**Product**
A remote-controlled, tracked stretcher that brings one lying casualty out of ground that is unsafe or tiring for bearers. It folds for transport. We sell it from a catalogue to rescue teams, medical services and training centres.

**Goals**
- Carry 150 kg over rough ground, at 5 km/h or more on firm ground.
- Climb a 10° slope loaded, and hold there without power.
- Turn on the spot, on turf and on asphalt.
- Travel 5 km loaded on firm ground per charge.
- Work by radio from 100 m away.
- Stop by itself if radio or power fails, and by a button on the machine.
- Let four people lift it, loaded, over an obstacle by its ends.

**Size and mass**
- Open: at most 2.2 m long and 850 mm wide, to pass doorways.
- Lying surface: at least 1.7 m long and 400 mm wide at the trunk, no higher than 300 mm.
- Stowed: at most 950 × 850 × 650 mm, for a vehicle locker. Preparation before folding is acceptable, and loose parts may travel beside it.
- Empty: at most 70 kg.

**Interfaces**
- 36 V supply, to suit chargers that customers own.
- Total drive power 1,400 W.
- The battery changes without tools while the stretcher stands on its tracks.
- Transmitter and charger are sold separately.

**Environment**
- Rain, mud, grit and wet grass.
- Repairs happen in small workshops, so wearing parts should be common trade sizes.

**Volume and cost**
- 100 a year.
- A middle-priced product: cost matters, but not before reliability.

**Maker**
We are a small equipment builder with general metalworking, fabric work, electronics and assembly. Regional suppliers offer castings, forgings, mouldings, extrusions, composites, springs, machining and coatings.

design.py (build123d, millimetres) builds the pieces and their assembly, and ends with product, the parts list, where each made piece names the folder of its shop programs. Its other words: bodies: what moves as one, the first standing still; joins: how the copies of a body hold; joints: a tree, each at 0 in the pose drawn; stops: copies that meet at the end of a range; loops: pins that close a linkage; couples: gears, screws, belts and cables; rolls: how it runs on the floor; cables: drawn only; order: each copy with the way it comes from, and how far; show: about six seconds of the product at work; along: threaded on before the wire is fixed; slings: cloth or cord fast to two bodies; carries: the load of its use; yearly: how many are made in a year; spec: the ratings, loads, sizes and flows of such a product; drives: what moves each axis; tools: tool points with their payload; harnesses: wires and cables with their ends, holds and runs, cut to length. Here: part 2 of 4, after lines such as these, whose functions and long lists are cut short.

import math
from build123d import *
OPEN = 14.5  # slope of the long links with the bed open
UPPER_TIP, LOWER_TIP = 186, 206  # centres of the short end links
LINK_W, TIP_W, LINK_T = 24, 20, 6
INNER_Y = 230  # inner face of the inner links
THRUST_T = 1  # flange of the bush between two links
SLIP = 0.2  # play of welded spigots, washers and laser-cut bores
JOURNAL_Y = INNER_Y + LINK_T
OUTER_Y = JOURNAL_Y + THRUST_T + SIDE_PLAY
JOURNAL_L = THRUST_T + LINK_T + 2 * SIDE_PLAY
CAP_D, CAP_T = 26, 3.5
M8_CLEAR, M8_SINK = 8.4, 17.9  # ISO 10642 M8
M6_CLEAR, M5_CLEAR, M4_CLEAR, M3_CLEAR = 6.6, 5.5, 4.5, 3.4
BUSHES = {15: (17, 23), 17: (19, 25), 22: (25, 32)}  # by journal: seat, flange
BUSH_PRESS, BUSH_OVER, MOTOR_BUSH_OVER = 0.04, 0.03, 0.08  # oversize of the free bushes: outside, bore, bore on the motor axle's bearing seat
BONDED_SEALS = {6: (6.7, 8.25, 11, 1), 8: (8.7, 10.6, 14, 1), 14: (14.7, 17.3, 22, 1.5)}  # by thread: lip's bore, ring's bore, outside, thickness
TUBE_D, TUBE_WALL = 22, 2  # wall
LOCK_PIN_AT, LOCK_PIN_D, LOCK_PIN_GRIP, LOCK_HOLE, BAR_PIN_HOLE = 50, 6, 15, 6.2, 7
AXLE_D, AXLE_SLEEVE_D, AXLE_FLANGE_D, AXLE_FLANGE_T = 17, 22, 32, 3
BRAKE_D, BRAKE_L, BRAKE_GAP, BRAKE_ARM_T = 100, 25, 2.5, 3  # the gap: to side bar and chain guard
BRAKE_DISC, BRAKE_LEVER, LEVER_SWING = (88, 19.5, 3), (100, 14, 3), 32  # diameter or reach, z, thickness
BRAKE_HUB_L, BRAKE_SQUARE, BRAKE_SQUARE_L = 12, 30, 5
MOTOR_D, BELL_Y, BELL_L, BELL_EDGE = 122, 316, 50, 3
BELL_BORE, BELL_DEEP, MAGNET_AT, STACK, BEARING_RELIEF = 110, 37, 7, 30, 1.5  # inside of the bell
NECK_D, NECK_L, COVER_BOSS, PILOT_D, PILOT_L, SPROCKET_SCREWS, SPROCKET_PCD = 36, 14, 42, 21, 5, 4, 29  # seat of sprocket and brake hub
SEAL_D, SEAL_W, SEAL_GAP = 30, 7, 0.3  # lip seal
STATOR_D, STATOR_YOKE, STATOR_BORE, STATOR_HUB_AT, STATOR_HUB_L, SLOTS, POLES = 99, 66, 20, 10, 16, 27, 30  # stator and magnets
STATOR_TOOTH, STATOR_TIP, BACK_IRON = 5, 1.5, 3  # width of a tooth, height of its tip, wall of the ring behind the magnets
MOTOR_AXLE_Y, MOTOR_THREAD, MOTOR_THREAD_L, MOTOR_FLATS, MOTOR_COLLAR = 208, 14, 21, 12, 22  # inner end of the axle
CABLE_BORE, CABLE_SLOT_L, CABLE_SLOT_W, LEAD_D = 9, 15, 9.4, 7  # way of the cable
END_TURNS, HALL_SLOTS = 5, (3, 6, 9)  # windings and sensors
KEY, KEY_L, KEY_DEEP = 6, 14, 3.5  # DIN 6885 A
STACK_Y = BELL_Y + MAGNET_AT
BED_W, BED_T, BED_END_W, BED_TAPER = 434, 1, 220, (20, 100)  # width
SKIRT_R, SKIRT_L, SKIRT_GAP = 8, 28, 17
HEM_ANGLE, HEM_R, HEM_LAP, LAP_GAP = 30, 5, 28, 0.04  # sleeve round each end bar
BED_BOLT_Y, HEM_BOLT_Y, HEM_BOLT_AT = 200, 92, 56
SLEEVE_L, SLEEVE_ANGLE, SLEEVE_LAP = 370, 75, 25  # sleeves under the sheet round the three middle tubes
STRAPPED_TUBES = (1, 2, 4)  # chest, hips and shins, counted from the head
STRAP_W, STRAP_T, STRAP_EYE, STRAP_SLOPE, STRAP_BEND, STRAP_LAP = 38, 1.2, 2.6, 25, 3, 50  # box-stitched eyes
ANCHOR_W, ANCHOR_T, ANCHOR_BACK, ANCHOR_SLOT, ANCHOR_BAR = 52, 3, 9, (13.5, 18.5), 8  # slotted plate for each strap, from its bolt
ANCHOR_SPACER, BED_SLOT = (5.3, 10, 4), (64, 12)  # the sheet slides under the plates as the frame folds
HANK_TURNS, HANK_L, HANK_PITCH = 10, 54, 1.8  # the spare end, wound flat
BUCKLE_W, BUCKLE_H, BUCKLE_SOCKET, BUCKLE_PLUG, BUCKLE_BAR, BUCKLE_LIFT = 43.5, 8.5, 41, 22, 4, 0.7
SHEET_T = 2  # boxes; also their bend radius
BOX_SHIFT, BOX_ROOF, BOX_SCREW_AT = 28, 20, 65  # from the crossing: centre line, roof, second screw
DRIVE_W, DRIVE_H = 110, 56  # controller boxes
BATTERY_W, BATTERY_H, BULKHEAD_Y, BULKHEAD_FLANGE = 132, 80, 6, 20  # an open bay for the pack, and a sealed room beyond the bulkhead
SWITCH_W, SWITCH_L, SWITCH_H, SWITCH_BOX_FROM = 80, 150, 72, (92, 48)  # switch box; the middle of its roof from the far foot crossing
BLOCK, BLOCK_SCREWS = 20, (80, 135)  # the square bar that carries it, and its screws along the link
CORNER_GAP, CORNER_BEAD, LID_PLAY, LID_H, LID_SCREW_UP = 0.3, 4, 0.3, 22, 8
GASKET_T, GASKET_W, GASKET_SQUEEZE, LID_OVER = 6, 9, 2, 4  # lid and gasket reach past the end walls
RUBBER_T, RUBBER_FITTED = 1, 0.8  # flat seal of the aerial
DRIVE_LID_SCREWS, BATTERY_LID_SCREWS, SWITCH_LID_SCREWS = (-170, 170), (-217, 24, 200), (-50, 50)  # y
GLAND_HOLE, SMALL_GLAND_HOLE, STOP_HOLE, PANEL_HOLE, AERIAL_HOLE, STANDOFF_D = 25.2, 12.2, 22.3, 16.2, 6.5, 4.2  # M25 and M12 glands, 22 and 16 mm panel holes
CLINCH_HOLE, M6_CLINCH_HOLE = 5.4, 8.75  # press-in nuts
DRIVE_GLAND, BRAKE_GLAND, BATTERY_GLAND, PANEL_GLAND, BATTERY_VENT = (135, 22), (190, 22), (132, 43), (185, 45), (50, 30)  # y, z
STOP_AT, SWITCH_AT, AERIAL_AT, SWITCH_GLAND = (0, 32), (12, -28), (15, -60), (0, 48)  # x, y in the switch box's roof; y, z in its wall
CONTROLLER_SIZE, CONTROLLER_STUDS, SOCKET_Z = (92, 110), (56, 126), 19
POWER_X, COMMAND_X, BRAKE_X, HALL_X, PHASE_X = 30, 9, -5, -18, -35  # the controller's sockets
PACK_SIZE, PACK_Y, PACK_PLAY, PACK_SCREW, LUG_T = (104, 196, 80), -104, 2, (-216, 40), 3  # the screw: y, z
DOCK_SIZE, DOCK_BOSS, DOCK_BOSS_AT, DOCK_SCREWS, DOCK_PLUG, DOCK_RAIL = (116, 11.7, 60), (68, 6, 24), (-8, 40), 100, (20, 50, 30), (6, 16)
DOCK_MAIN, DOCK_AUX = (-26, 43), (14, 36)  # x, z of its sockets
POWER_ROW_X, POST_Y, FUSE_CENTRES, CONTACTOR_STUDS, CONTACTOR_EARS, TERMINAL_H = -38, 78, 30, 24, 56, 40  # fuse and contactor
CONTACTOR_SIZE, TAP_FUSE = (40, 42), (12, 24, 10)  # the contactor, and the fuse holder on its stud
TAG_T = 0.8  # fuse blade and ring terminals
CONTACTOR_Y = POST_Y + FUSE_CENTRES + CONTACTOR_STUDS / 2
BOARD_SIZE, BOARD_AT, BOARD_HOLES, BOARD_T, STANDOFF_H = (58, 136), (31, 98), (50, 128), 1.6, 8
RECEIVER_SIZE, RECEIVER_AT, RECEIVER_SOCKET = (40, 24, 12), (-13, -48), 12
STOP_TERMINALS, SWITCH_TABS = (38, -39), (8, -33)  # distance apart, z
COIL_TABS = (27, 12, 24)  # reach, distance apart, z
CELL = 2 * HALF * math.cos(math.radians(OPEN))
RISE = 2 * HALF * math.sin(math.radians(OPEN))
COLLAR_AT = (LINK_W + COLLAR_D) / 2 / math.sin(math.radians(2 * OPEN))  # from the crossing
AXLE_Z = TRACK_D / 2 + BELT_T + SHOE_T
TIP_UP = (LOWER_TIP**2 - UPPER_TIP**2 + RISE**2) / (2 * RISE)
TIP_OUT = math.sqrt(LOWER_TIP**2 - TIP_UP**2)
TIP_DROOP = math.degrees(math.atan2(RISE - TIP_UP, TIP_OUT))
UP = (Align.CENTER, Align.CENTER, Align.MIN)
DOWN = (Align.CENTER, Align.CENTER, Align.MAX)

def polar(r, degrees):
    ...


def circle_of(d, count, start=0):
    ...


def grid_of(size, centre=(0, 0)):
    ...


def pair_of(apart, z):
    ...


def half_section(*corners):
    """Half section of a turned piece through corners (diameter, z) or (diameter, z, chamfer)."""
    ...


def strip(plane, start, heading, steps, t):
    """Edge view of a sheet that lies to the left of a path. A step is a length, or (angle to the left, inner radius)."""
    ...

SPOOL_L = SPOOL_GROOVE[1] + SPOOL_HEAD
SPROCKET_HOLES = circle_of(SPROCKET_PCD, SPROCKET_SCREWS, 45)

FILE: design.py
def make_windings():
    with BuildPart() as windings:
        with BuildSketch(*[Plane(Rot(0, 0, k * 360 / SLOTS) * Plane.YZ.offset(STATOR_YOKE / 2 + 1).location) for k in range(SLOTS)]):
            with Locations((0, STACK / 2)):
                SlotOverall(STACK + 2 * END_TURNS, 7.6, rotation=90)
                Rectangle(STATOR_TOOTH, STACK, mode=Mode.SUBTRACT)
        extrude(amount=12)
    return windings.part


def make_hall_board():
    """Three Hall sensors in the slot mouths, 120 electrical degrees apart: 90 steps a turn."""
    angles = [(k + 0.5) * 360 / SLOTS for k in HALL_SLOTS]
    with BuildPart() as board:
        with BuildSketch(Plane.XY.offset(-END_TURNS)):
            Circle(STATOR_D / 2)
            Circle(16, mode=Mode.SUBTRACT)
            Polygon((0, 0), polar(STATOR_D, angles[0] - 6), polar(STATOR_D, angles[2] + 6), align=None, mode=Mode.INTERSECT)
        extrude(amount=-BOARD_T)
        with Locations(*[Location(polar(STATOR_D / 2 - 1.5, a), a) * Pos(0, 0, -END_TURNS) for a in angles]):
            Box(2.4, 1.6, END_TURNS + 4, align=UP)
    return board.part


def make_stator_lead():
    """The cable through the axle's bore, and its potted joint on the sensor board."""
    bend_at = BELL_Y - MOTOR_AXLE_Y
    with BuildPart() as lead:
        with BuildLine(Plane.YZ) as way:
            FilletPolyline((0, 0), (0, bend_at + 11), (21, bend_at + 11), radius=11)
        with BuildSketch():
            Circle(LEAD_D / 2)
        sweep(path=way.line)
        with Locations((0, 21, STACK_Y - END_TURNS - MOTOR_AXLE_Y)):
            Box(12, 8, 14, align=UP)
    return lead.part


def make_magnet_ring():
    with BuildPart() as ring:
        with BuildSketch():
            Circle(BELL_BORE / 2)
            Circle(BELL_BORE / 2 - BACK_IRON, mode=Mode.SUBTRACT)
            with PolarLocations(STATOR_D / 2 + 2, POLES):
                Rectangle(3, 9.5)
        extrude(amount=STACK)
    return ring.part


def make_stator_key():
    with BuildPart() as key:
        with BuildSketch(Plane((0, STATOR_BORE / 2 - KEY_DEEP, 0), x_dir=(0, 0, 1), z_dir=(0, 1, 0))):
            SlotOverall(KEY_L, KEY)
        extrude(amount=KEY)
    return key.part


def make_circlip(groove, t, gap, lug, back, eye):
    r, eye_x = groove / 2, (gap + lug) / 2
    with BuildPart() as clip:
        with BuildSketch():
            with Locations((0, 0.2 * back)):
                Circle(r + 0.8 * back)
            Rectangle(gap + 2 * lug, r + lug, align=(Align.CENTER, Align.MAX))
            Circle(r + lug, mode=Mode.INTERSECT)
            Circle(r, mode=Mode.SUBTRACT)
            Rectangle(gap, r + 2 * lug, align=(Align.CENTER, Align.MAX), mode=Mode.SUBTRACT)
        extrude(amount=t)
        with Locations(*[(side * eye_x, -math.sqrt((r + lug / 2)**2 - eye_x**2)) for side in (-1, 1)]):
            Hole(eye / 2)
    return clip.part


def make_lip_seal():
    with BuildPart() as seal:
        revolve(half_section((AXLE_D + 3, 0), (SEAL_D, 0, 0.5), (SEAL_D, SEAL_W, 0.5), (SEAL_D - 3.5, SEAL_W), (SEAL_D - 3.5, 2), (AXLE_D + 5, 2),
                             (AXLE_D + 5, SEAL_W - 0.5), (AXLE_D + 3, SEAL_W - 0.5), (AXLE_D, SEAL_W - 2), (AXLE_D + 3, 2)), Axis.Z)
    return seal.part


def turned_brake_hub():
    with BuildPart() as ring:
        revolve(half_section((PILOT_D + 0.1, 0), (NECK_D, 0, 0.5), (NECK_D, BRAKE_HUB_L, 0.3), (PILOT_D + 0.1, BRAKE_HUB_L, 0.3)), Axis.Z)
    return ring.part


def make_brake_hub():
    """Screwed on with the sprocket; the brake's disc floats on its square."""
    with BuildPart() as hub:
        add(turned_brake_hub())
        with PolarLocations(BRAKE_SQUARE, 4):
            Box(BRAKE_SQUARE, NECK_D, BRAKE_SQUARE_L, align=UP, mode=Mode.SUBTRACT)
        with Locations(*SPROCKET_HOLES):
            Hole(M4_CLEAR / 2)
    return hub.part


def make_brake_body():
    """Coil, springs and armature in a closed can. The motor's axle centres it, and its arm is bolted to the link."""
    (disc, disc_z, disc_t), (_, lever_z, lever_t), room = BRAKE_DISC, BRAKE_LEVER, NECK_D + 4
    low, high = disc_z - 0.1, disc_z + disc_t + 0.1
    with BuildPart() as body:
        revolve(half_section((AXLE_D + 0.1, 0), (BRAKE_D, 0), (BRAKE_D, BRAKE_L, 1), (NECK_D + 1, BRAKE_L, 0.5), (NECK_D + 1, high), (disc + 2, high),
                             (disc + 2, low), (room, low), (room, BRAKE_L / 2), (AXLE_D + 0.1, BRAKE_L / 2, 1)), Axis.Z)
        with BuildSketch():
            SlotCenterPoint((BRAKE_D / 2, 0), (COLLAR_AT, 0), LINK_W)
            with Locations((COLLAR_AT, 0)):
                Circle(M8_CLEAR / 2, mode=Mode.SUBTRACT)
        extrude(amount=BRAKE_ARM_T)
        with Locations((0, 0, lever_z - 0.1)):
            add(make_ring(disc, BRAKE_D + 1, lever_t + 0.2), mode=Mode.SUBTRACT)
    return body.part


def make_brake_disc():
    d, z, t = BRAKE_DISC
    with BuildPart() as disc:
        with BuildSketch(Plane.XY.offset(z)):
            Circle(d / 2)
            RectangleRounded(BRAKE_SQUARE + 0.1, BRAKE_SQUARE + 0.1, 4, mode=Mode.SUBTRACT)
        extrude(amount=t)
    return disc.part


def make_brake_lever():
    """Its cam ring lifts the armature, so that the stretcher can be pulled or folded without power."""
    reach, z, t = BRAKE_LEVER
    with BuildPart() as lever:
        with BuildSketch(Plane.XY.offset(z)):
            Circle(BRAKE_D / 2)
            SlotCenterPoint(polar(reach / 2, -LEVER_SWING / 2), polar(reach, -LEVER_SWING / 2), 10)
            Circle(BRAKE_DISC[0] / 2 + 0.05, mode=Mode.SUBTRACT)
        extrude(amount=t)
    return lever.part


# ---------------------------------------------------------------- bed and straps


def ramp(height, angle, radii):
    """The straight between two bends of that angle which gains that height; radii: the sum of theirs, on one face."""
    return (height - radii * (1 - math.cos(math.radians(angle)))) / math.sin(math.radians(angle))


# From the middle of the bed over the last tube, round the end bar and back under itself
BED_PATH = [2 * CELL, (-TIP_DROOP, TUBE_D / 2), UPPER_TIP, (-180 - HEM_ANGLE, TUBE_D / 2), ramp(TUBE_D - LAP_GAP, HEM_ANGLE, TUBE_D / 2 + HEM_R + BED_T), (HEM_ANGLE, HEM_R), HEM_LAP]
HEM_AT = Pos(2 * CELL, 0, -TUBE_D / 2) * Rot(0, TIP_DROOP, 0) * Pos(UPPER_TIP - HEM_BOLT_AT, 0)
BED_SLOTS = [((k - 2) * CELL, side * BED_BOLT_Y) for k in STRAPPED_TUBES for side in (-1, 1)]


def make_bed_sheet():
    """Each hem is stitched twice across its whole width (11 N a mm at 2.5 g); its two bolts only guard the ends of the seam."""
    with BuildPart() as sheet:
        extrude(strip(Plane.XZ, (0, 0), 0, BED_PATH, BED_T), BED_W / 2, dir=(0, 1, 0))
        with BuildSketch():  # the end panel narrows, and leaves the corners of the bar as handles, 120 wide
            Polygon((2 * CELL + BED_TAPER[0], BED_W / 2), (2 * CELL + BED_TAPER[1], BED_END_W / 2), (3 * CELL, BED_END_W / 2), (3 * CELL, BED_W / 2), align=None)
        extrude(amount=RISE, both=True, mode=Mode.SUBTRACT)
        for k in (0, 1):
            extrude(strip(Plane.YZ.offset((k + 0.5) * CELL), (BED_W / 2, 0), 0, [(-90, SKIRT_R), SKIRT_L], BED_T), CELL / 2 - SKIRT_GAP, both=True)
        with Locations(HEM_AT * Pos(0, HEM_BOLT_Y)):
            Hole(M5_CLEAR / 2)
        mirror(about=Plane.XZ)
        mirror(about=Plane.YZ)
        with BuildSketch():
            with Locations(*BED_SLOTS):
                SlotOverall(*BED_SLOT)
        extrude(amount=TUBE_D, both=True, mode=Mode.SUBTRACT)
    return sheet.part


# From one lap under the sheet down round the tube and up to the other
SLEEVE_RADII = HEM_R + BED_T + TUBE_D / 2 + SLIP
SLEEVE_SIDE = ramp(TUBE_D + SLIP, SLEEVE_ANGLE, SLEEVE_RADII)
SLEEVE_PATH = [SLEEVE_LAP, (-SLEEVE_ANGLE, HEM_R), SLEEVE_SIDE, (2 * SLEEVE_ANGLE, TUBE_D / 2 + SLIP), SLEEVE_SIDE, (-SLEEVE_ANGLE, HEM_R), SLEEVE_LAP]
SLEEVE_REACH = SLEEVE_LAP + polar(SLEEVE_RADII, SLEEVE_ANGLE)[1] + polar(SLEEVE_SIDE, SLEEVE_ANGLE)[0]


def band(path, width, t):
    with BuildPart() as cloth:
        extrude(strip(Plane.XZ, (0, 0), 0, path, t), width / 2, both=True)
    return cloth.part


def make_bed_sleeve():
    """Both laps are stitched to the sheet, whose pull thus reaches the tube over its width; the tube turns in it as the frame folds."""
    return band(SLEEVE_PATH, SLEEVE_L, BED_T)


def make_strap_anchor():
    near, far = ANCHOR_SLOT
    with BuildPart() as anchor:
        with BuildSketch():
            with Locations((ANCHOR_BACK, 0)):
                RectangleRounded(ANCHOR_BACK + far + ANCHOR_BAR, ANCHOR_W, 6, align=(Align.MAX, Align.CENTER))
            with Locations((-(near + far) / 2, 0)):
                RectangleRounded(far - near, STRAP_W + 2, 1, mode=Mode.SUBTRACT)
        extrude(amount=ANCHOR_T)
        Hole(M5_CLEAR / 2)
    return anchor.part


def jog(height):
    """The steps that shift a strap sideways, to its left if height is positive, and how far they advance."""
    turn, radii = math.copysign(STRAP_SLOPE, height), 2 * STRAP_BEND + STRAP_T
    slope = ramp(abs(height), STRAP_SLOPE, radii)
    return [(turn, STRAP_BEND), slope, (-turn, STRAP_BEND)], polar(radii, STRAP_SLOPE)[1] + polar(slope, STRAP_SLOPE)[0]


# Each strap starts with a sewn eye round its anchor's bar. One ends in another round the socket's bar; the other is threaded through the plug's ladder lock
(EYE_JOG, EYE_JOG_L), (TAIL_JOG, TAIL_JOG_L) = jog(2 * STRAP_EYE - LAP_GAP), jog(STRAP_T)
EYE, EYE_AT, EYE_L = [STRAP_LAP, *EYE_JOG, ANCHOR_BAR, (-180, STRAP_EYE)], ANCHOR_SLOT[1] + 1.6, STRAP_LAP + EYE_JOG_L + ANCHOR_BAR
BUCKLE_STRAP = [*EYE, BED_BOLT_Y - EYE_AT - 37.3, (-180, STRAP_EYE), 5, *jog(LAP_GAP - 2 * STRAP_EYE)[0], STRAP_LAP]
TAIL_STRAP = [*EYE, EYE_L, *TAIL_JOG, BED_BOLT_Y - EYE_AT - EYE_L - TAIL_JOG_L - 10.6,
              (-90, STRAP_T), 5.4, (-90, STRAP_T), 2.6, (-90, STRAP_T), 4.1, (90, STRAP_T), 75]
TAIL_STRAP += [step for k in range(HANK_TURNS, 0, -1) for step in ((180, (k + 1) * HANK_PITCH / 2), HANK_L)]  # let out, the pair spans 1.1 m


def make_buckle_strap():
    return band(BUCKLE_STRAP, STRAP_W, STRAP_T)


def make_tail_strap():
    return band(TAIL_STRAP, STRAP_W, STRAP_T)


def make_buckle_socket():
    pocket = BUCKLE_SOCKET - 2.6 * BUCKLE_BAR
    with BuildPart() as socket:
        with BuildSketch(Plane.XZ):
            Polygon((0, 0), (0, BUCKLE_H), (-0.7 * pocket, BUCKLE_H), (-BUCKLE_SOCKET, 0.72 * BUCKLE_H), (-BUCKLE_SOCKET, 0.28 * BUCKLE_H), (-0.7 * pocket, 0), align=None)
        extrude(amount=BUCKLE_W / 2, both=True)
        fillet(socket.edges().filter_by(Axis.Z), 3)
        with Locations((-18, 0.7 * BUCKLE_W), (-18, -0.7 * BUCKLE_W)):
            Hole(14)  # bays for the fingers
        with Locations((-pocket / 2, 0, BUCKLE_H / 2)):
            Box(pocket, 0.84 * BUCKLE_W, BUCKLE_H - 3, mode=Mode.SUBTRACT)
        with Locations((-17.5, 0, BUCKLE_H / 2)):
            Box(20, BUCKLE_W, BUCKLE_H - 3, mode=Mode.SUBTRACT)
        with Locations((1.5 * BUCKLE_BAR - BUCKLE_SOCKET, 0)):
            Box(BUCKLE_BAR, STRAP_W + 1, 3 * BUCKLE_H, mode=Mode.SUBTRACT)
    return socket.part


def make_buckle_plug():
    with BuildPart() as plug:
        with BuildSketch(Plane.XY.offset(1.7)):  # two barbed prongs and a guide
            Polygon((1, 14), (1, 18), (-7.7, 18), (-7.7, 21.7), (-18.5, 20.4), (-29.5, 10.4), (-29.5, 7.4), (-18.5, 14), align=None)
            mirror(about=Plane.XZ)
            with Locations((-11.5, 0)):
                Rectangle(25, 5)
        extrude(amount=BUCKLE_H - 3.4)
        with BuildSketch(Plane.XZ):
            Polygon((0.1, 0), (0.2 * BUCKLE_PLUG, 0), (BUCKLE_PLUG, 0.3 * BUCKLE_H), (BUCKLE_PLUG, 0.7 * BUCKLE_H), (0.2 * BUCKLE_PLUG, BUCKLE_H), (0.1, BUCKLE_H), align=None)
        extrude(amount=BUCKLE_W / 2, both=True)
        with Locations(*[(BUCKLE_PLUG - k * BUCKLE_BAR, 0) for k in (1.5, 3.5)]):
            Box(BUCKLE_BAR, STRAP_W + 1, 3 * BUCKLE_H, mode=Mode.SUBTRACT)
    return plug.part


# ---------------------------------------------------------------- boxes

BOX_PIVOT = (-BOX_SHIFT, BOX_ROOF)  # x, z of the lattice crossing in a box's end wall
BOX_SCREW = (polar(BOX_SCREW_AT, OPEN)[0] - BOX_SHIFT, polar(BOX_SCREW_AT, OPEN)[1] + BOX_ROOF)
DRIVE_STUDS = grid_of(CONTROLLER_STUDS)
CONTACTOR_FEET = [(POWER_ROW_X, CONTACTOR_Y + side * CONTACTOR_EARS / 2) for side in (-1, 1)]
BULKHEAD_STUDS = [(side * DOCK_SCREWS / 2, BULKHEAD_Y + 0.65 * BULKHEAD_FLANGE) for side in (-0.8, 0.8)]
BATTERY_STUDS = BULKHEAD_STUDS + CONTACTOR_FEET + [(POWER_ROW_X, POST_Y)]
DOCK_HOLES = [(side * DOCK_SCREWS / 2, DOCK_BOSS_AT[1]) for side in (-1, 1)]
BLOCK_HOLES = [(polar(x, OPEN)[0] - SWITCH_BOX_FROM[0], SWITCH_BOX_FROM[1] - polar(x, OPEN)[1]) for x in BLOCK_SCREWS]
BOARD_POSTS = grid_of(BOARD_HOLES, BOARD_AT)
# Holes as (place, diameter): in the roof (x, y), in the side wall at -x or +x (y, z), in the end wall at -y or +y (x, z)
DRIVE_BOX = dict(width=DRIVE_W, height=DRIVE_H, ends=(-INNER_Y, INNER_Y), lid_screws=DRIVE_LID_SCREWS, roof=[(p, 4) for p in DRIVE_STUDS],
                 side={-1: [((-DRIVE_GLAND[0], DRIVE_GLAND[1]), GLAND_HOLE)],
                       1: [(DRIVE_GLAND, GLAND_HOLE), *[((s * BRAKE_GLAND[0], BRAKE_GLAND[1]), SMALL_GLAND_HOLE) for s in (-1, 1)]]},
                 end={s: [(BOX_PIVOT, MOTOR_THREAD + 0.5), (BOX_SCREW, M6_CLEAR)] for s in (-1, 1)})
BATTERY_BOX = dict(width=BATTERY_W, height=BATTERY_H, ends=(-INNER_Y, INNER_Y), lid_screws=BATTERY_LID_SCREWS, bay=PACK_SIZE[1] + 2 * PACK_PLAY,
                   roof=[(p, 4) for p in BATTERY_STUDS] + [(p, STANDOFF_D) for p in BOARD_POSTS],
                   side={-1: [(PANEL_GLAND, SMALL_GLAND_HOLE), (BATTERY_VENT, SMALL_GLAND_HOLE), (PACK_SCREW, M6_CLINCH_HOLE)], 1: [(BATTERY_GLAND, GLAND_HOLE)]},
                   end={s: [(BOX_PIVOT, M8_CLEAR), (BOX_SCREW, M6_CLEAR)] for s in (-1, 1)})
SWITCH_BOX = dict(width=SWITCH_W, height=SWITCH_H, ends=(-SWITCH_L / 2, SWITCH_L / 2), lid_screws=SWITCH_LID_SCREWS,
                  roof=[(STOP_AT, STOP_HOLE), (SWITCH_AT, PANEL_HOLE), (AERIAL_AT, AERIAL_HOLE)],
                  side={-1: [(SWITCH_GLAND, SMALL_GLAND_HOLE), *[(p, M6_CLINCH_HOLE) for p in BLOCK_HOLES]], 1: []}, end={-1: [], 1: []})


def tray(width, height, ends, lid_screws, roof, side, end, bay=0):
    """Four walls folded from the roof; a bead of sealant closes each corner. bay: the length of the opening for the pack."""
    bend, length, middle = 2 * SHEET_T, ends[1] - ends[0], sum(ends) / 2
    with BuildPart() as box:
        extrude(strip(Plane.XZ.offset(-middle), (-width / 2, bend), -90, [(90, SHEET_T), width - 2 * bend, (90, SHEET_T)], SHEET_T), length / 2 - bend, both=True)
        extrude(strip(Plane.YZ, (ends[0], bend), -90, [(90, SHEET_T), length - 2 * bend, (90, SHEET_T)], SHEET_T), width / 2 - bend, both=True)
        for p, d in roof:
            with Locations(p):
                Hole(d / 2)
        for s, y in zip((-1, 1), ends):
            with Locations((s * (width - SHEET_T) / 2, middle, bend)):
                Box(SHEET_T, length, height - bend, align=UP)
            with Locations((0, y - s * SHEET_T / 2, bend)):
                Box(width - 2 * (SHEET_T + CORNER_GAP), SHEET_T, height - bend, align=UP)
            clinch = [((at, height - LID_SCREW_UP), CLINCH_HOLE) for at in lid_screws]
            for wall, holes in ((Plane.YZ.offset(s * width / 2), side[s] + clinch), (Plane.XZ.offset(-y), end[s])):
                for p, d in holes:
                    with Locations(wall.location * Pos(*p)):
                        Cylinder(d / 2, 2 * SHEET_T, mode=Mode.SUBTRACT)
        if bay:
            with Locations((-width / 2, PACK_Y)):
                Box(2 * (bend + SHEET_T), bay, height, align=UP, mode=Mode.SUBTRACT)
    return box.part


LID_SCREW_Z = SHEET_T + GASKET_T - GASKET_SQUEEZE + LID_SCREW_UP


def lid(width, ends, lid_screws, bay=0, **_):
    """A channel that closes a box from below and is its skid plate."""
    outside = width + 2 * (LID_PLAY + SHEET_T)
    leg, floor = LID_H - 2 * SHEET_T, outside - 4 * SHEET_T
    with BuildPart() as piece:
        section = strip(Plane.XZ.offset(-sum(ends) / 2), (-outside / 2, LID_H), -90, [leg, (90, SHEET_T), floor, (90, SHEET_T), leg], SHEET_T)
        extrude(section, (ends[1] - ends[0]) / 2 + LID_OVER, both=True)
        with Locations(*[(0, y + s * LID_OVER, 2 * SHEET_T) for s, y in zip((-1, 1), ends)]):
            Box(2 * outside, 2 * LID_OVER, LID_H, align=UP, mode=Mode.SUBTRACT)  # the flanges lie between the links
        with Locations(*[Location((0, y, LID_SCREW_Z), (0, 90, 0)) for y in lid_screws]):
            Hole(M4_CLEAR / 2)
        if bay:
            with Locations((outside / 2, PACK_Y)):
                Box(6 * SHEET_T, bay, LID_H, align=UP, mode=Mode.SUBTRACT)
    return piece.part


def gasket(width, ends, **_):
    with BuildPart() as piece:
        with BuildSketch():
            with Locations((0, sum(ends) / 2)):
                RectangleRounded(width + 2 * LID_PLAY, ends[1] - ends[0] + 2 * LID_OVER, 1)
                RectangleRounded(width - 2 * GASKET_W, ends[1] - ends[0] - 2 * GASKET_W, 3, mode=Mode.SUBTRACT)
        extrude(amount=GASKET_T)
    return piece.part


def corner_seal(height):
    """In a box's corner at the origin: a plug in the bend relief, and a bead up the seam."""
    bend = 2 * SHEET_T
    with BuildPart() as seal:
        Box(bend, bend, bend, align=Align.MIN)
        with Locations((bend, bend, bend)):
            Sphere(bend, mode=Mode.INTERSECT)
        with BuildSketch(Plane.XY.offset(bend)):
            Polygon((SHEET_T, SHEET_T), (SHEET_T + CORNER_BEAD, SHEET_T), (SHEET_T, SHEET_T + CORNER_BEAD), align=None)
        extrude(amount=height - bend)
    return seal.part


def make_drive_corner_seal():
    return corner_seal(DRIVE_H)


def make_battery_corner_seal():
    return corner_seal(BATTERY_H)


def make_switch_corner_seal():
    return corner_seal(SWITCH_H)


def make_drive_box():
    return tray(**DRIVE_BOX)


def make_drive_lid():
    return lid(**DRIVE_BOX)


def make_drive_gasket():
    return gasket(**DRIVE_BOX)


def make_battery_box():
    return tray(**BATTERY_BOX)


def make_battery_lid():
    return lid(**BATTERY_BOX)


def make_battery_gasket():
    """Round the sealed room only; the pack's bay drains past the lid."""
    return gasket(BATTERY_W, (BULKHEAD_Y, INNER_Y))


def make_switch_box():
    return tray(**SWITCH_BOX)


def make_switch_lid():
    return lid(**SWITCH_BOX)


def make_switch_gasket():
    return gasket(**SWITCH_BOX)


def make_switch_block():
    """Sets the switch box off its link, clear of the outer links and of the side bar on the folded frame."""
    with BuildPart() as block:
        with Locations((sum(BLOCK_SCREWS) / 2, 0)):
            Box(BLOCK_SCREWS[1] - BLOCK_SCREWS[0] + BLOCK, BLOCK, BLOCK, align=UP)
        with Locations(*[(x, 0) for x in BLOCK_SCREWS]):
            Hole(M6_CLEAR / 2)
    return block.part


BULKHEAD_W, BULKHEAD_FLANGE_W = BATTERY_W - 2 * (SHEET_T + CORNER_GAP), BATTERY_W - 4 * SHEET_T
DOCK_WINDOW = (DOCK_BOSS[0] + 1, DOCK_BOSS[2] + 1, 1)

def make_bulkhead():
    """Parts the pack's bay from the electrics, and carries the dock."""
    top = 3 * SHEET_T
    with BuildPart() as wall:
        extrude(strip(Plane.YZ, (BULKHEAD_Y, top), -90, [(90, SHEET_T), BULKHEAD_FLANGE - 2 * SHEET_T], SHEET_T), BULKHEAD_FLANGE_W / 2, both=True)
        with Locations(*BULKHEAD_STUDS):
            Hole(M4_CLEAR / 2)
        with BuildSketch(Plane.XZ.offset(-BULKHEAD_Y)):
            with Locations((0, (top + BATTERY_H) / 2)):
                Rectangle(BULKHEAD_W, BATTERY_H - top)
            with Locations(DOCK_BOSS_AT):
                RectangleRounded(*DOCK_WINDOW, mode=Mode.SUBTRACT)
            with Locations(*DOCK_HOLES):
                Circle(M4_CLEAR / 2, mode=Mode.SUBTRACT)
        extrude(amount=-SHEET_T)
    return wall.part


def make_bulkhead_seal():
    """A bead along both walls and the roof."""
    inside = BATTERY_W - 2 * SHEET_T
    with BuildPart() as seal:
        with BuildSketch(Plane.XZ.offset(-BULKHEAD_Y)) as bead:
            with Locations((0, BATTERY_H)):
                Rectangle(inside, BATTERY_H - SHEET_T, align=(Align.CENTER, Align.MAX))
                Rectangle(inside - 2 * CORNER_BEAD, BATTERY_H - 2 * SHEET_T - CORNER_BEAD, align=(Align.CENTER, Align.MAX), mode=Mode.SUBTRACT)
            fillet(bead.vertices().group_by(Axis.Y)[0], SHEET_T)
        extrude(amount=SHEET_T)
    return seal.part


def make_ring(bore, outside, length):
    """A washer, a spacer or the ring of a bearing."""
    with BuildPart() as ring:
        Cylinder(outside / 2, length, align=UP)
        Hole(bore / 2)
    return ring.part


def make_control_board():
    with BuildPart() as board:
        with BuildSketch():
            RectangleRounded(*BOARD_SIZE, 2)
        extrude(amount=BOARD_T)
        with Locations(*grid_of(BOARD_HOLES)):
            Hole(1.6)
    return board.part


# ---------------------------------------------------------------- bought electrics

# Mouths of the sockets: across, high, deep
XT90, XT30, MR30, ZH5 = (21.4, 10.4, 10), (10.6, 5.6, 6), (12.1, 5.9, 6), (9.4, 3.8, 3)
PH2, PH3, PH4 = [(2.2 + 2 * pins, 4.9, 4.5) for pins in (2, 3, 4)]


def power_pins(x, y, z):
    """The two contacts of an XT90 socket that opens along y, about its middle."""
    return [Location((x + side * 5.5, y, z), (90, 0, 0)) for side in (-1, 1)]


PACK_BACK, PACK_END, DOCK_Z = PACK_SIZE[0] - BATTERY_W / 2, PACK_Y + PACK_SIZE[1] / 2, DOCK_BOSS_AT[1]


def make_battery_pack():
    """A sealed case that slides in on the lid, along the dock's rail and onto its contacts. In front: an ear for the thumb screw, a handle and the charging port's cap."""
    (w, length, h), front, (screw_y, screw_z) = PACK_SIZE, -BATTERY_W / 2, PACK_SCREW
    with BuildPart() as pack:
        with BuildSketch(Plane.YZ.offset(front - LUG_T)):
            with Locations((PACK_Y, BATTERY_H + GASKET_T - GASKET_SQUEEZE - h / 2)):
                RectangleRounded(length, h, 4)
        extrude(amount=w + LUG_T)
        chamfer(pack.edges().group_by(Axis.X)[-1], 2)
        with BuildSketch(Plane.YZ.offset(front - LUG_T)):
            SlotCenterPoint((PACK_Y - length / 2, screw_z), (screw_y, screw_z), 22)
            with Locations(PACK_SCREW):
                Circle(M6_CLEAR / 2, mode=Mode.SUBTRACT)
        extrude(amount=LUG_T)
        with BuildSketch(Plane.XY.offset(screw_z)):
            with Locations((front, PACK_Y)):
                RectangleRounded(60, 110, 12)
                RectangleRounded(48, 98, 6, mode=Mode.SUBTRACT)
        extrude(amount=6, both=True)
        with Locations(Location((front, PACK_END - 20, screw_z), (0, -90, 0))):
            Cylinder(9, 9, align=UP)
        with Locations((PACK_BACK, PACK_END, DOCK_Z)):
            Box(2 * (w - LUG_T), 2 * DOCK_RAIL[0] + 0.6, DOCK_RAIL[1] + 0.6, mode=Mode.SUBTRACT)
        with Locations((PACK_BACK, PACK_END - 0.6 * DOCK_PLUG[1], DOCK_Z)):
            with GridLocations(0, 9, 1, 4):
                Box(25, 1.5, 10, mode=Mode.SUBTRACT)
    return pack.part


def make_battery_dock():
    """Rail and four contact blades on the bay's side; a boss with two sockets reaches through the bulkhead. Its face gasket is left undrawn"""
    back = (Align.CENTER, Align.MAX, Align.CENTER)
    with BuildPart() as dock:
        with Locations((0, BULKHEAD_Y, DOCK_Z)):
            Box(*DOCK_SIZE, align=back)
            Box(DOCK_SIZE[0], BULKHEAD_Y - PACK_END + DOCK_RAIL[0], DOCK_RAIL[1], align=back)
        with Locations((PACK_BACK + DOCK_PLUG[0] / 2 + 0.5, PACK_END + 1, DOCK_Z)):
            Box(*DOCK_PLUG, align=back)
        with Locations((PACK_BACK, PACK_END - 0.6 * DOCK_PLUG[1], DOCK_Z)):
            with GridLocations(0, 9, 1, 4):
                Box(24, 1.5, 10)
        with Locations((DOCK_BOSS_AT[0], BULKHEAD_Y + DOCK_BOSS[1], DOCK_Z)):
            Box(*DOCK_BOSS, align=back)
        for (x, z), (across, high, deep) in ((DOCK_MAIN, XT90), (DOCK_AUX, XT30)):
            with Locations((x, BULKHEAD_Y + DOCK_BOSS[1], z)):
                Box(across, 2 * deep, high, mode=Mode.SUBTRACT)
        with Locations(*power_pins(DOCK_MAIN[0], BULKHEAD_Y + DOCK_BOSS[1] - XT90[2] / 2, DOCK_MAIN[1])):
            Cylinder(2.25, XT90[2])
        with Locations(*[Location((x, BULKHEAD_Y, z), (90, 0, 0)) for x, z in DOCK_HOLES]):
            Cylinder(2, 8, align=UP, mode=Mode.SUBTRACT)  # M4
    return dock.part


def make_motor_controller():
    """The heat plate with the transistors of two bridges; it is bolted to the box's roof."""
    w, length = CONTROLLER_SIZE
    with BuildPart() as unit:
        Box(w, length, 6, align=UP)
        with Locations(*DRIVE_STUDS):
            Box(14, 16, LUG_T, align=UP)
            Hole(M4_CLEAR / 2)
        with GridLocations(14, 50, 6, 2):
            Box(10, 15, 9, align=UP)
    return unit.part


def make_controller_board():
    """With the bus capacitors, and a row of sockets at each end."""
    w, length = CONTROLLER_SIZE
    with BuildPart() as unit:
        with Locations((0, 0, 9)):
            Box(w, length, BOARD_T, align=UP)
            with GridLocations(20, 20, 4, 2):
                Cylinder(8, 27, align=UP)
        for x, (across, high, deep) in ((POWER_X, XT90), (COMMAND_X, PH4), (BRAKE_X, PH2), (HALL_X, ZH5), (PHASE_X, MR30)):
            for side in (-1, 1):
                with Locations((x, side * (length - deep - 4) / 2, 10)):
                    Box(across + 2, deep + 4, SOCKET_Z - SHEET_T - 9 + high / 2, align=UP)
                with Locations((x, side * length / 2, SOCKET_Z - SHEET_T)):
                    Box(across, 2 * deep, high, mode=Mode.SUBTRACT)
        for side in (-1, 1):
            with Locations(*power_pins(POWER_X, side * (length - XT90[2]) / 2, SOCKET_Z - SHEET_T)):
                Cylinder(2.25, XT90[2])
    return unit.part


def make_contactor():
    with BuildPart() as unit:
        Box(*CONTACTOR_SIZE, TERMINAL_H - 2, align=UP)
        fillet(unit.edges().filter_by(Axis.Z), 4)
        with BuildSketch():
            SlotCenterToCenter(CONTACTOR_EARS, 12, rotation=90)
            with GridLocations(0, CONTACTOR_EARS, 1, 2):
                Circle(M4_CLEAR / 2, mode=Mode.SUBTRACT)
        extrude(amount=LUG_T)
        with GridLocations(0, CONTACTOR_STUDS, 1, 2):
            Cylinder(6, TERMINAL_H, align=UP)
            Cylinder(2.5, TERMINAL_H + 10, align=UP)  # M5 main terminals
        reach, apart, z = COIL_TABS
        with Locations((reach / 2, -apart / 2, z), (reach / 2, apart / 2, z)):
            Box(reach, 4.8, TAG_T)
    return unit.part


def make_fuse_post():
    with BuildPart() as post:
        with BuildSketch():
            RegularPolygon(7, 6, major_radius=False)
        extrude(amount=TERMINAL_H - 2)
        Cylinder(6, TERMINAL_H, align=UP)
        Cylinder(2.5, TERMINAL_H + 10, align=UP)
        Cylinder(2, 12, align=UP, mode=Mode.SUBTRACT)
    return post.part


def make_main_fuse():
    """ISO 8820-5 SF30."""
    with BuildPart() as fuse:
        with BuildSketch():
            SlotCenterToCenter(FUSE_CENTRES, 12, rotation=90)
            with GridLocations(0, FUSE_CENTRES, 1, 2):
                Circle(2.65, mode=Mode.SUBTRACT)
        extrude(amount=TAG_T)
        Box(12, 16, 7, align=UP)
    return fuse.part


def make_tap_fuse():
    """A blade fuse in a holder whose lug lies on the stud, so that no thin wire is ahead of it. The contactor's end keeps it from turning."""
    w, length, h = TAP_FUSE
    with BuildPart() as fuse:
        with BuildSketch():
            SlotCenterPoint((0, w / 2), (0, 0), 10)
            Circle(2.65, mode=Mode.SUBTRACT)
        extrude(amount=TAG_T)
        with Locations((0, (CONTACTOR_SIZE[1] - CONTACTOR_STUDS + length + SLIP) / 2, TAG_T)):
            Box(w, length, h, align=DOWN)
    return fuse.part


def make_receiver():
    with BuildPart() as receiver:
        Box(*RECEIVER_SIZE, align=UP)
        fillet(receiver.edges().filter_by(Axis.Z), 2)
        with Locations((RECEIVER_SOCKET, 0, RECEIVER_SIZE[2])):
            Box(PH3[0], PH3[1], 2 * PH3[2], mode=Mode.SUBTRACT)
    return receiver.part


def make_aerial():
    with BuildPart() as aerial:
        revolve(half_section((0, -9), (6, -9), (6, 0), (12, 0), (12, 14, 1), (9, 14), (8, 86, 2), (0, 86)), Axis.Z)
    return aerial.part


def make_stop_body():
    with BuildPart() as body:
        revolve(half_section((0, -13), (22, -13), (22, 0), (29.5, 0), (29.5, 11, 1), (18.3, 11), (18.3, 5), (0, 5)), Axis.Z)
    return body.part


def make_stop_button():
    with BuildPart() as head:
        with Locations((0, 0, 20)):
            Cylinder(20, 19, align=UP)
        fillet(head.edges().group_by(Axis.Z)[-1], 9.5)
        with Locations((0, 0, 10.2)):
            Cylinder(9, 10, align=UP)
    return head.part


def make_stop_contacts():
    with BuildPart() as contacts:
        with Locations((0, 0, -13)):
            Box(29.5, 29.5, 6, align=DOWN)
            Box(STOP_TERMINALS[0], 9.7, 34, align=DOWN)
        with Locations(*pair_of(*STOP_TERMINALS)):
            Box(12, 4.5, 4.5, mode=Mode.SUBTRACT)  # screw terminals
    return contacts.part


def make_switch_body():
    with BuildPart() as body:
        revolve(half_section((0, -26), (14, -26), (14, -15), (16, -15), (16, 0), (18, 0), (18, 2, 0.8), (12.2, 2), (12.2, -3.1), (0, -3.1)), Axis.Z)
        with Locations(*pair_of(*SWITCH_TABS)):
            Box(0.5, 2.8, 8, align=UP)
    return body.part


def make_switch_button():
    with BuildPart() as button:
        revolve(half_section((0, -0.5), (12, -0.5), (12, 2.3, 0.3), (0, 2.3)), Axis.Z)
    return button.part


def gland(d, thread_l, flats, high, bore, holes):
    with BuildPart() as body:
        revolve(half_section((0, -thread_l), (d, -thread_l, 0.7), (d, 0), (flats - 1, 0), (flats - 1, high, flats / 6), (0, high)), Axis.Z)
        with BuildSketch(Plane.XY.offset(1), Plane.XY.offset(high / 3)):
            RegularPolygon(flats / 2, 6, major_radius=False)
        extrude(amount=high / 5)
        with Locations(*holes):
            Hole(bore / 2)
    return body.part


def make_cable_gland():
    """Its sealing insert has a hole for each of the trunk's three round leads."""
    return gland(25, 9, 30, 30, 5.5, circle_of(8, 3))


def make_small_gland():
    """Tightened on its cable."""
    return gland(12, 7, 15, 21, 5.4, [(0, 0)])


def make_vent_plug(d, flats):
    with BuildPart() as vent:
        revolve(half_section((d / 2, -8), (d, -8, 0.7), (d, 0), (flats - 2, 0), (flats - 2, 10, 2), (0, 10), (0, 6), (d / 2, 6)), Axis.Z)
        with BuildSketch():
            RegularPolygon(flats / 2, 6, major_radius=False)
            Circle(d / 4, mode=Mode.SUBTRACT)
        extrude(amount=5)
    return vent.part


# ---------------------------------------------------------------- bought hardware

HEX_KEY = {3: 2, 4: 2.5, 5: 3, 6: 4, 8: 5}


def socket_screw(d, length, top, *head):
    with BuildPart() as screw:
        revolve(half_section((0, -length), (d, -length, 0.1 * d), *head, (0, top)), Axis.Z)
        with BuildSketch(Plane.XY.offset(top)):
            RegularPolygon(HEX_KEY[d] / 2, 6, major_radius=False)
        extrude(amount=-0.4 * d, mode=Mode.SUBTRACT)
    return screw.part


def make_button_screw(d, length):
    across, high = {3: 5.7, 4: 7.6, 5: 9.5, 6: 10.5, 8: 14}[d], 0.55 * d
    return socket_screw(d, length, high, (d, 0), (across, 0), (across, 0.2 * high), (0.8 * across, 0.7 * high), (0.5 * across, high))


def make_cap_screw(d, length):
    across = {3: 5.5, 4: 7, 6: 10}[d]
    return socket_screw(d, length, d, (d, 0), (across, 0), (across, d, 0.1 * d))


def make_sunk_screw(length):
    return socket_screw(8, length, 0, (8, (8 - M8_SINK) / 2), (M8_SINK, 0))


def make_idler_bolt():
    with BuildPart() as bolt:
        with BuildSketch():
            RegularPolygon(5, 6, major_radius=False)
        extrude(amount=4)
        revolve(half_section((0, -16), (6, -16, 0.6), (6, 0), (0, 0)), Axis.Z)
    return bolt.part


def make_thumb_screw():
    with BuildPart() as screw:
        revolve(half_section((0, -12), (6, -12, 0.6), (6, 0), (12, 0), (12, 10), (24, 10, 0.5), (24, 15, 0.5), (0, 15)), Axis.Z)
    return screw.part


def make_bush(journal, over=BUSH_OVER):
    """Pressed into an outer link from its inner face; the flange is the thrust face between the two links."""
    (seat, flange), bore = BUSHES[journal], journal + over
    with BuildPart() as bush:
        revolve(half_section((bore, -THRUST_T, 0.3), (flange, -THRUST_T), (flange, 0), (seat + BUSH_PRESS, 0), (seat + BUSH_PRESS, LINK_T, 0.3), (bore, LINK_T, 0.3)), Axis.Z)
    return bush.part


def make_nut(d, flats, high, collar=0):
    with BuildPart() as nut:
        with BuildSketch():
            RegularPolygon(flats / 2, 6, major_radius=False)
        extrude(amount=high)
        if collar:
            Cylinder(0.46 * flats, high + collar, align=UP)
        Hole(d / 2)
    return nut.part


def make_crossing_nut():
    with BuildPart() as nut:
        add(make_nut(8, 13, 7, 2.4))
        revolve(half_section((8, 0), (17.9, 0), (17.9, 1.2), (12, 2.5), (8, 2.5)), Axis.Z)
    return nut.part


def make_inner_ring(bore, shoulder, outside, width):
    return make_ring(bore, shoulder, width)


def make_outer_ring(bore, shoulder, outside, width):
    """With the balls and both seals, which lie a little below the rings' faces."""
    land, lip = outside - shoulder + bore, shoulder + 0.1
    with BuildPart() as ring:
        revolve(half_section((land, 0), (outside, 0, 0.3), (outside, width, 0.3), (land, width), (land, width - 0.3), (lip, width - 0.3), (lip, 0.3), (land, 0.3)), Axis.Z)
    return ring.part


def make_seal_ring(size):
    return make_ring(*BONDED_SEALS[size][1:])


def make_seal_lip(size):
    """Free; it is squeezed down to the thickness of its ring."""
    bore, web, _, t = BONDED_SEALS[size]
    half = [(bore, 0.3 * t), (0.75 * bore + 0.25 * web, -0.15 * t), ((bore + web) / 2, -0.15 * t), (web, 0)]
    with BuildPart() as lip:
        revolve(half_section(*half, *[(d, t - z) for d, z in half[::-1]]), Axis.Z)
    return lip.part


def make_clinch_nut(d, hole):
    """Blind, so that no water follows the thread. The undercut that the sheet is clinched into is left undrawn, here and on studs and posts"""
    with BuildPart() as nut:
        revolve(half_section((d, -1.4), (hole, -1.4), (hole, 0), (hole + 2.5, 0), (hole + 2.5, 2), (1.3 * d, 2), (1.3 * d, d + 6, 0.5), (0, d + 6), (0, d + 4), (d, d + 4)), Axis.Z)
    return nut.part


def make_standoff():
    with BuildPart() as post:
        revolve(half_section((0, 0), (STANDOFF_D, 0), (STANDOFF_D, STANDOFF_H), (3, STANDOFF_H), (3, SHEET_T), (0, SHEET_T)), Axis.Z)
    return post.part


def make_clinch_stud():
    with BuildPart() as stud:
        revolve(half_section((0, 0), (4, 0), (4, 12, 0.5), (0, 12)), Axis.Z)
    return stud.part


def make_lock_pin():
    """Detent pin, with its ring hanging toward +x. The sprung ball is drawn pressed in"""
    with BuildPart() as pin:
        revolve(half_section((0, -LOCK_PIN_GRIP - 6), (LOCK_PIN_D, -LOCK_PIN_GRIP - 6, 0.9), (LOCK_PIN_D, 0), (10, 0), (10, 2), (LOCK_PIN_D, 2),
                             (LOCK_PIN_D, 10, 0.8), (0, 10)), Axis.Z)
        with Locations((LOCK_PIN_D / 2 - 1.17, 0, -LOCK_PIN_GRIP - 1.25)):
            Sphere(1.25)
        with Locations((11.75, 0, 7)):
            Torus(11.75, 0.75)
    return pin.part


# ---------------------------------------------------------------- every copy, in the order of assembly

SIDES = {-1: "near", 1: "far"}
UPPER = [Vector(k * CELL, AXLE_Z + RISE) for k in range(-2, 3)]  # pivots in the side view, from the head
LOWER = [Vector(k * CELL, AXLE_Z) for k in range(-2, 3)]
CROSSING = [(LOWER[k] + UPPER[k + 1]) / 2 for k in range(4)]
TIP = [Vector(k * (2 * CELL + TIP_OUT), AXLE_Z + TIP_UP) for k in (-1, 1)]
CELLS = ("head", "chest", "thigh", "foot")
HEAD, CHEST, THIGH, FOOT = FRAMES = [f"{cell} frame" for cell in CELLS]
FLIP, BELOW = Rot(180, 0, 0), (0, 0, -1)
DRIVE_BOX_AT = {"head": Location((CROSSING[1].X - BOX_SHIFT, 0, CROSSING[1].Y + BOX_ROOF), (0, 180, 0))}
DRIVE_BOX_AT["foot"] = Pos(CELL, 0) * DRIVE_BOX_AT["head"]
BATTERY_BOX_AT = Pos(CELL, 0) * DRIVE_BOX_AT["foot"]
SWITCH_BOX_AT = Plane((CROSSING[3].X + SWITCH_BOX_FROM[0], JOURNAL_Y + BLOCK + SWITCH_W / 2, CROSSING[3].Y + SWITCH_BOX_FROM[1]), x_dir=(0, 1, 0), z_dir=BELOW).location
LOAD_STUD = (POWER_ROW_X, CONTACTOR_Y + CONTACTOR_STUDS / 2)

places, bodies, joins, order = {}, {CHEST: []}, [], []
joints, loops, couples, drives, stops, slings, cords = [], [], [], [], [], [], []


def point(at, *p):
    return [round(v, 4) for v in (at * Pos(*p)).position]


def direction(at, *d):
    return point(Location((0, 0, 0), at.orientation), *d)


def across(p, side, y, turn=0):
    """On the pivot p, y from the centre plane; z points outward and x lies at that angle in the side view."""
    c, s = polar(1, turn)
    return Plane((p.X, side * y, p.Y), x_dir=(c, 0, s), z_dir=(0, side, 0)).location


def place(name, at, body, **joined):
    """Adds a copy to a body. A keyword names a join and the copy that it is made with."""
    places.setdefault(name, []).append(at)
    label = last(name)
    bodies.setdefault(body, []).append(label)
    joins.extend([label, other, how] for how, other in joined.items())
    return label


def last(name):
    return f"{name}-{len(places[name])}"


def fit(steps, name, at, body, travel, way=(0, 0, 1), then=(), **joined):
    """Adds a copy and its step. It comes from way, in its own frame, after the moves in then; if travel is a word, it is formed in place."""
    if isinstance(travel, str):
        step = {"in_place": travel}
    elif then:
        step = {"path": [[travel * v for v in direction(at, *way)], *then]}
    else:
        step = {"from": direction(at, *way), "travel": travel}
    steps.append({"put": [place(name, at, body, **joined)], **step})
    return last(name)


def with_it(steps, name, at, body, **joined):
    """Adds a copy that comes in the last step."""
    steps[-1]["put"].append(place(name, at, body, **joined))
    return last(name)


def fit_group(steps, name, inner, way, travel, then=()):
    order.append({"group": name, "steps": inner})
    steps.append({"put": ["@" + name], **({"path": [[travel * v for v in way], *then]} if then else {"from": list(way), "travel": travel})})


def hinge(name, on, moves, at, **more):
    joints.append({"name": name, "type": "hinge", "on": on, "moves": moves, "at": point(at), "axis": [0, 1, 0], **more})


def slide(name, on, moves, at, way, travel, **more):
    joints.append({"name": name, "type": "slide", "on": on, "moves": moves, "at": point(at), "axis": direction(at, *way), "range": [0, travel], **more})


def lattice_pivot(name, inner, outer, at):
    """The first pivot that reaches a link carries it; the others close the lattice's loops."""
    carried = {CHEST, *(joint["moves"] for joint in joints)}
    if inner in carried and outer in carried:
        loops.append({"between": [inner, outer], "at": point(at), "axis": [0, 1, 0]})
    else:
        hinge(name, *((inner, outer) if inner in carried else (outer, inner)), at)


def fit_tube(name, p, body, way=BELOW, travel=60):
    steps, end = [], "Stub axle" if name == "Axle tube" else "Tube plug"
    tube = fit(steps, name, Pos(p.X, 0, p.Y), body, 50)
    for side in SIDES:
        fit(steps, end, across(p, side, INNER_Y), body, 50, weld=tube)
    fit_group(order, tube.lower(), steps, way, travel)


def fit_inner_links(name, p, turn, body, sides=SIDES):
    for side in sides:
        fit(order, name, across(p, side, INNER_Y, turn), body, 100)


def fit_seal(size, at, body, travel, then=()):
    """A bonded seal where a fastener passes a box's wall; gives the face that the head or nut bears on.

    M6, M8 and M14 are tightened to 5, 10 and 40 N m, which the aluminium bears."""
    fit(order, f"M{size} seal ring", at, body, travel, then=then)
    with_it(order, f"M{size} seal lip", at, body)
    return at * Pos(0, 0, BONDED_SEALS[size][3])


def fit_pivot(name, p, side, body):
    """A sleeve through both links, screwed to the tube's plug or, at a crossing, to a nut."""
    top, screw = (SPOOL_L, "Spool screw") if name == "Lock spool" else (JOURNAL_L + CAP_T, name.replace("sleeve", "screw"))
    at = across(p, side, JOURNAL_Y)
    fit(order, name, at, body, 30)
    fit(order, screw, at * Pos(0, 0, top), body, 50)
    if p == CROSSING[3]:
        seat = fit_seal(8, across(p, side, INNER_Y - SHEET_T) * FLIP, body, 15)
        fit(order, "Pivot nut", seat, body, 15)  # sealing paste closes its thread, and is left undrawn
    elif name == "Crossing sleeve":
        fit(order, "Crossing nut", across(p, side, INNER_Y) * FLIP, body, 20)


def fit_outer_links(name, p, turn, link):
    """Each comes with its bushes pressed in, and gets its sleeves at once."""
    pivots = [(at, frame, journal) for _, at, frame, carried, journal in PIVOTS if carried == link]
    for side, hand in SIDES.items():
        steps, body = [], f"{hand} {link}"
        plate = fit(steps, name, across(p, side, OUTER_Y, turn), body, 20)
        for at, _, journal in pivots:
            fit(steps, {"Motor axle": "Motor bush", "Axle sleeve": "Axle bush"}.get(journal, "Pivot bush"), across(at, side, OUTER_Y), body, 15, BELOW, press=plate)
        if body == "far foot link":  # it slides in behind the switch box
            fit_group(order, body, steps, (0, side, 0), 3, then=[[-160, 0, 0], [0, 100, 0]])
        else:
            fit_group(order, body, steps, (0, side, 0), 100)
        for at, frame, journal in pivots:
            if journal == "Axle sleeve":
                fit(order, journal, across(at, side, JOURNAL_Y), frame, 100)
            elif journal != "Motor axle":
                fit_pivot(journal, at, side, frame)


def on_wall(box, at, side, y, z):
    """On the outside of a box's side wall, z pointing out."""
    return at * Location((side * box["width"] / 2, y, z), (0, side * 90, 0))


def on_roof(p):
    """On top of the switch box, z pointing up and x along the stretcher."""
    return SWITCH_BOX_AT * Location(p, 90) * FLIP


INSIDE = Pos(0, 0, -SHEET_T) * FLIP


def start_box(kind, box, at, body, studs):
    steps = []
    shell = fit(steps, f"{kind} box", at, body, 50)
    for p in studs:
        fit(steps, "Clinch stud", at * Pos(*p), body, 20, BELOW, press=shell)
    for side in SIDES:
        for y in box["lid_screws"]:
            fit(steps, "Clinch nut", on_wall(box, at, side, y, box["height"] - LID_SCREW_UP) * INSIDE, body, 10, press=shell)
        for p in (p for p, d in box["side"][side] if d == M6_CLINCH_HOLE):
            fit(steps, "M6 clinch nut", on_wall(box, at, side, *p) * INSIDE, body, 15, then=[[0, 0, -box["height"]]], press=shell)
    corners = [(side * box["width"] / 2, y) for side in SIDES for y in box["ends"]]
    for corner, turn in zip(corners, (0, 270, 90, 180)):
        if corner[1] > 0 or "bay" not in box:
            fit(steps, f"{kind} corner seal", at * Location(corner, turn), body, "poured", glue=shell)
    return steps


def fit_gland(steps, name, wall, body):
    at = wall * Rot(0, 0, 90)
    fit(steps, name, at, body, 20)
    fit(steps, "Small gland nut" if name.startswith("Small") else "Gland nut", at * INSIDE, body, 12)


def fit_box_screw(at, side, body):
    wall = at * Location((BOX_SCREW[0], side * (INNER_Y - SHEET_T), BOX_SCREW[1]), (side * 90, 0, 0))
    fit(order, "Box screw", fit_seal(6, wall, body, 20), body, 20)


def fit_drive_box(end, body):
    at = DRIVE_BOX_AT[end]
    steps = start_box("Drive", DRIVE_BOX, at, body, DRIVE_STUDS)
    for side in SIDES:
        name = "Vent plug" if (end, side) == ("head", 1) else "Cable gland"
        fit_gland(steps, name, on_wall(DRIVE_BOX, at, side, side * DRIVE_GLAND[0], DRIVE_GLAND[1]), body)
        fit_gland(steps, "Small gland" if end == "head" else "Small vent plug", on_wall(DRIVE_BOX, at, 1, side * BRAKE_GLAND[0], BRAKE_GLAND[1]), body)
    fit(steps, "Motor controller", at * Pos(0, 0, SHEET_T), body, 70)
    with_it(steps, "Controller board", at * Pos(0, 0, SHEET_T), body)
    for p in DRIVE_STUDS:
        fit(steps, "Stud nut", at * Pos(*p, SHEET_T + LUG_T), body, 60)
    fit_group(order, f"{end} drive box", steps, (0, 0, -1), 100)
    for side in SIDES:
        fit_box_screw(at, side, body)


def fit_battery_box():
    at, floor = BATTERY_BOX_AT, BATTERY_BOX_AT * Pos(0, 0, SHEET_T)
    steps = start_box("Battery", BATTERY_BOX, at, FOOT, BATTERY_STUDS)
    for p in BOARD_POSTS:
        fit(steps, "Standoff", at * Pos(*p), FOOT, 20, BELOW, press="Battery box-1")
    wall = []
    bulkhead = fit(wall, "Bulkhead", at, FOOT, 50)
    fit(wall, "Battery dock", at, FOOT, 20, (0, -1, 0))
    for x, z in DOCK_HOLES:
        fit(wall, "Dock screw", at * Location((x, BULKHEAD_Y + SHEET_T, z), (-90, 0, 0)), FOOT, 20)
    fit_group(steps, "bulkhead", wall, BELOW, 15, then=[[0, -12, 0], [0, 0, -80]])
    for p in BULKHEAD_STUDS:
        fit(steps, "Stud nut", floor * Pos(*p, SHEET_T), FOOT, 90)
    fit(steps, "Bulkhead seal", at, FOOT, "poured", glue=bulkhead)
    fit(steps, "Contactor", floor * Pos(POWER_ROW_X, CONTACTOR_Y), FOOT, 90)
    for p in CONTACTOR_FEET:
        fit(steps, "Stud nut", floor * Pos(*p, LUG_T), FOOT, 90)
    fit(steps, "Fuse post", floor * Pos(POWER_ROW_X, POST_Y), FOOT, 90)
    fit(steps, "Main fuse", floor * Pos(POWER_ROW_X, POST_Y + FUSE_CENTRES / 2, TERMINAL_H), FOOT, 60)
    fit(steps, "Terminal nut", floor * Pos(POWER_ROW_X, POST_Y + FUSE_CENTRES, TERMINAL_H + TAG_T), FOOT, 60)
    fit_gland(steps, "Cable gland", on_wall(BATTERY_BOX, at, 1, *BATTERY_GLAND), FOOT)
    fit_gland(steps, "Small gland", on_wall(BATTERY_BOX, at, -1, *PANEL_GLAND), FOOT)
    fit_gland(steps, "Small vent plug", on_wall(BATTERY_BOX, at, -1, *BATTERY_VENT), FOOT)
    fit(steps, "Control board", at * Pos(*BOARD_AT, STANDOFF_H), FOOT, 3, then=[[8, 0, 0], [0, 0, -90]])
    for p in BOARD_POSTS:
        fit(steps, "Board screw", at * Pos(*p, STANDOFF_H + BOARD_T), FOOT, 90)
    fit_group(order, "battery box", steps, BELOW, 120)
    for side in SIDES:
        fit_box_screw(at, side, FOOT)


def fit_switch_box():
    """Stop button, power switch and aerial stand upright beside the bed, outside the lattice and clear of the track."""
    at = SWITCH_BOX_AT
    steps = start_box("Switch", SWITCH_BOX, at, FOOT, [])
    fit(steps, "Receiver", at * Location((*RECEIVER_AT, SHEET_T), -90), FOOT, 80, glue="Switch box-1")
    fit_gland(steps, "Small gland", on_wall(SWITCH_BOX, at, -1, *SWITCH_GLAND), FOOT)
    aerial, stop, switch = on_roof(AERIAL_AT), on_roof(STOP_AT), on_roof(SWITCH_AT)
    fit(steps, "Aerial seal", aerial, FOOT, 20)
    fit(steps, "Aerial", aerial * Pos(0, 0, RUBBER_FITTED), FOOT, 20)
    fit(steps, "Aerial nut", aerial * INSIDE, FOOT, 12)
    fit(steps, "Stop body", stop, FOOT, 25)
    with_it(steps, "Stop button", stop, "stop button")
    fit(steps, "Stop nut", stop * INSIDE, FOOT, 20)
    fit(steps, "Stop contacts", stop, FOOT, 15, BELOW)
    fit(steps, "Switch body", switch, FOOT, 45)
    with_it(steps, "Switch button", switch, "power button")
    fit(steps, "Switch nut", switch * INSIDE, FOOT, 40)
    link = across(CROSSING[3], 1, INNER_Y, OPEN)
    fit(steps, "Switch block", link * Pos(0, 0, LINK_T), FOOT, 30, BELOW)
    fit(steps, "Switch link", link, FOOT, 30, BELOW)
    for x in BLOCK_SCREWS:
        fit(steps, "Block screw", link * Pos(x, 0) * FLIP, FOOT, 45)
    fit_group(order, "switch box", steps, (0, 1, 0), 100)
    slide("emergency stop", FOOT, "stop button", stop, BELOW, 5, holds_by=["Stop body-1", "Stop button-1"])  # a twist releases it
    slide("power switch", FOOT, "power button", switch, BELOW, 2.5, holds_by=["Switch body-1", "Switch button-1"])


def close_box(kind, box, at, body):
    below = at * Pos(0, 0, box["height"] + LID_SCREW_Z - LID_SCREW_UP) * Rot(0, 180, 0)
    steps = []
    cover = fit(steps, f"{kind} lid", below, body, 30)
    fit(steps, f"{kind} gasket", below * Pos(0, 0, SHEET_T), body, 30, glue=cover)
    fit_group(order, cover.lower(), steps, (0, 0, -1), 40)
    for side in SIDES:
        for y in box["lid_screws"]:
            fit(order, "Lid screw", on_wall(box, at, side, y, box["height"] - LID_SCREW_UP) * Pos(0, 0, LID_PLAY + SHEET_T), body, 20)


def fit_bearing(steps, name, at, fixed, turning, housing, way=(0, 0, 1)):
    fit(steps, f"{name} outer ring", at, turning, 60, way, press=housing)
    with_it(steps, f"{name} inner ring", at, fixed)
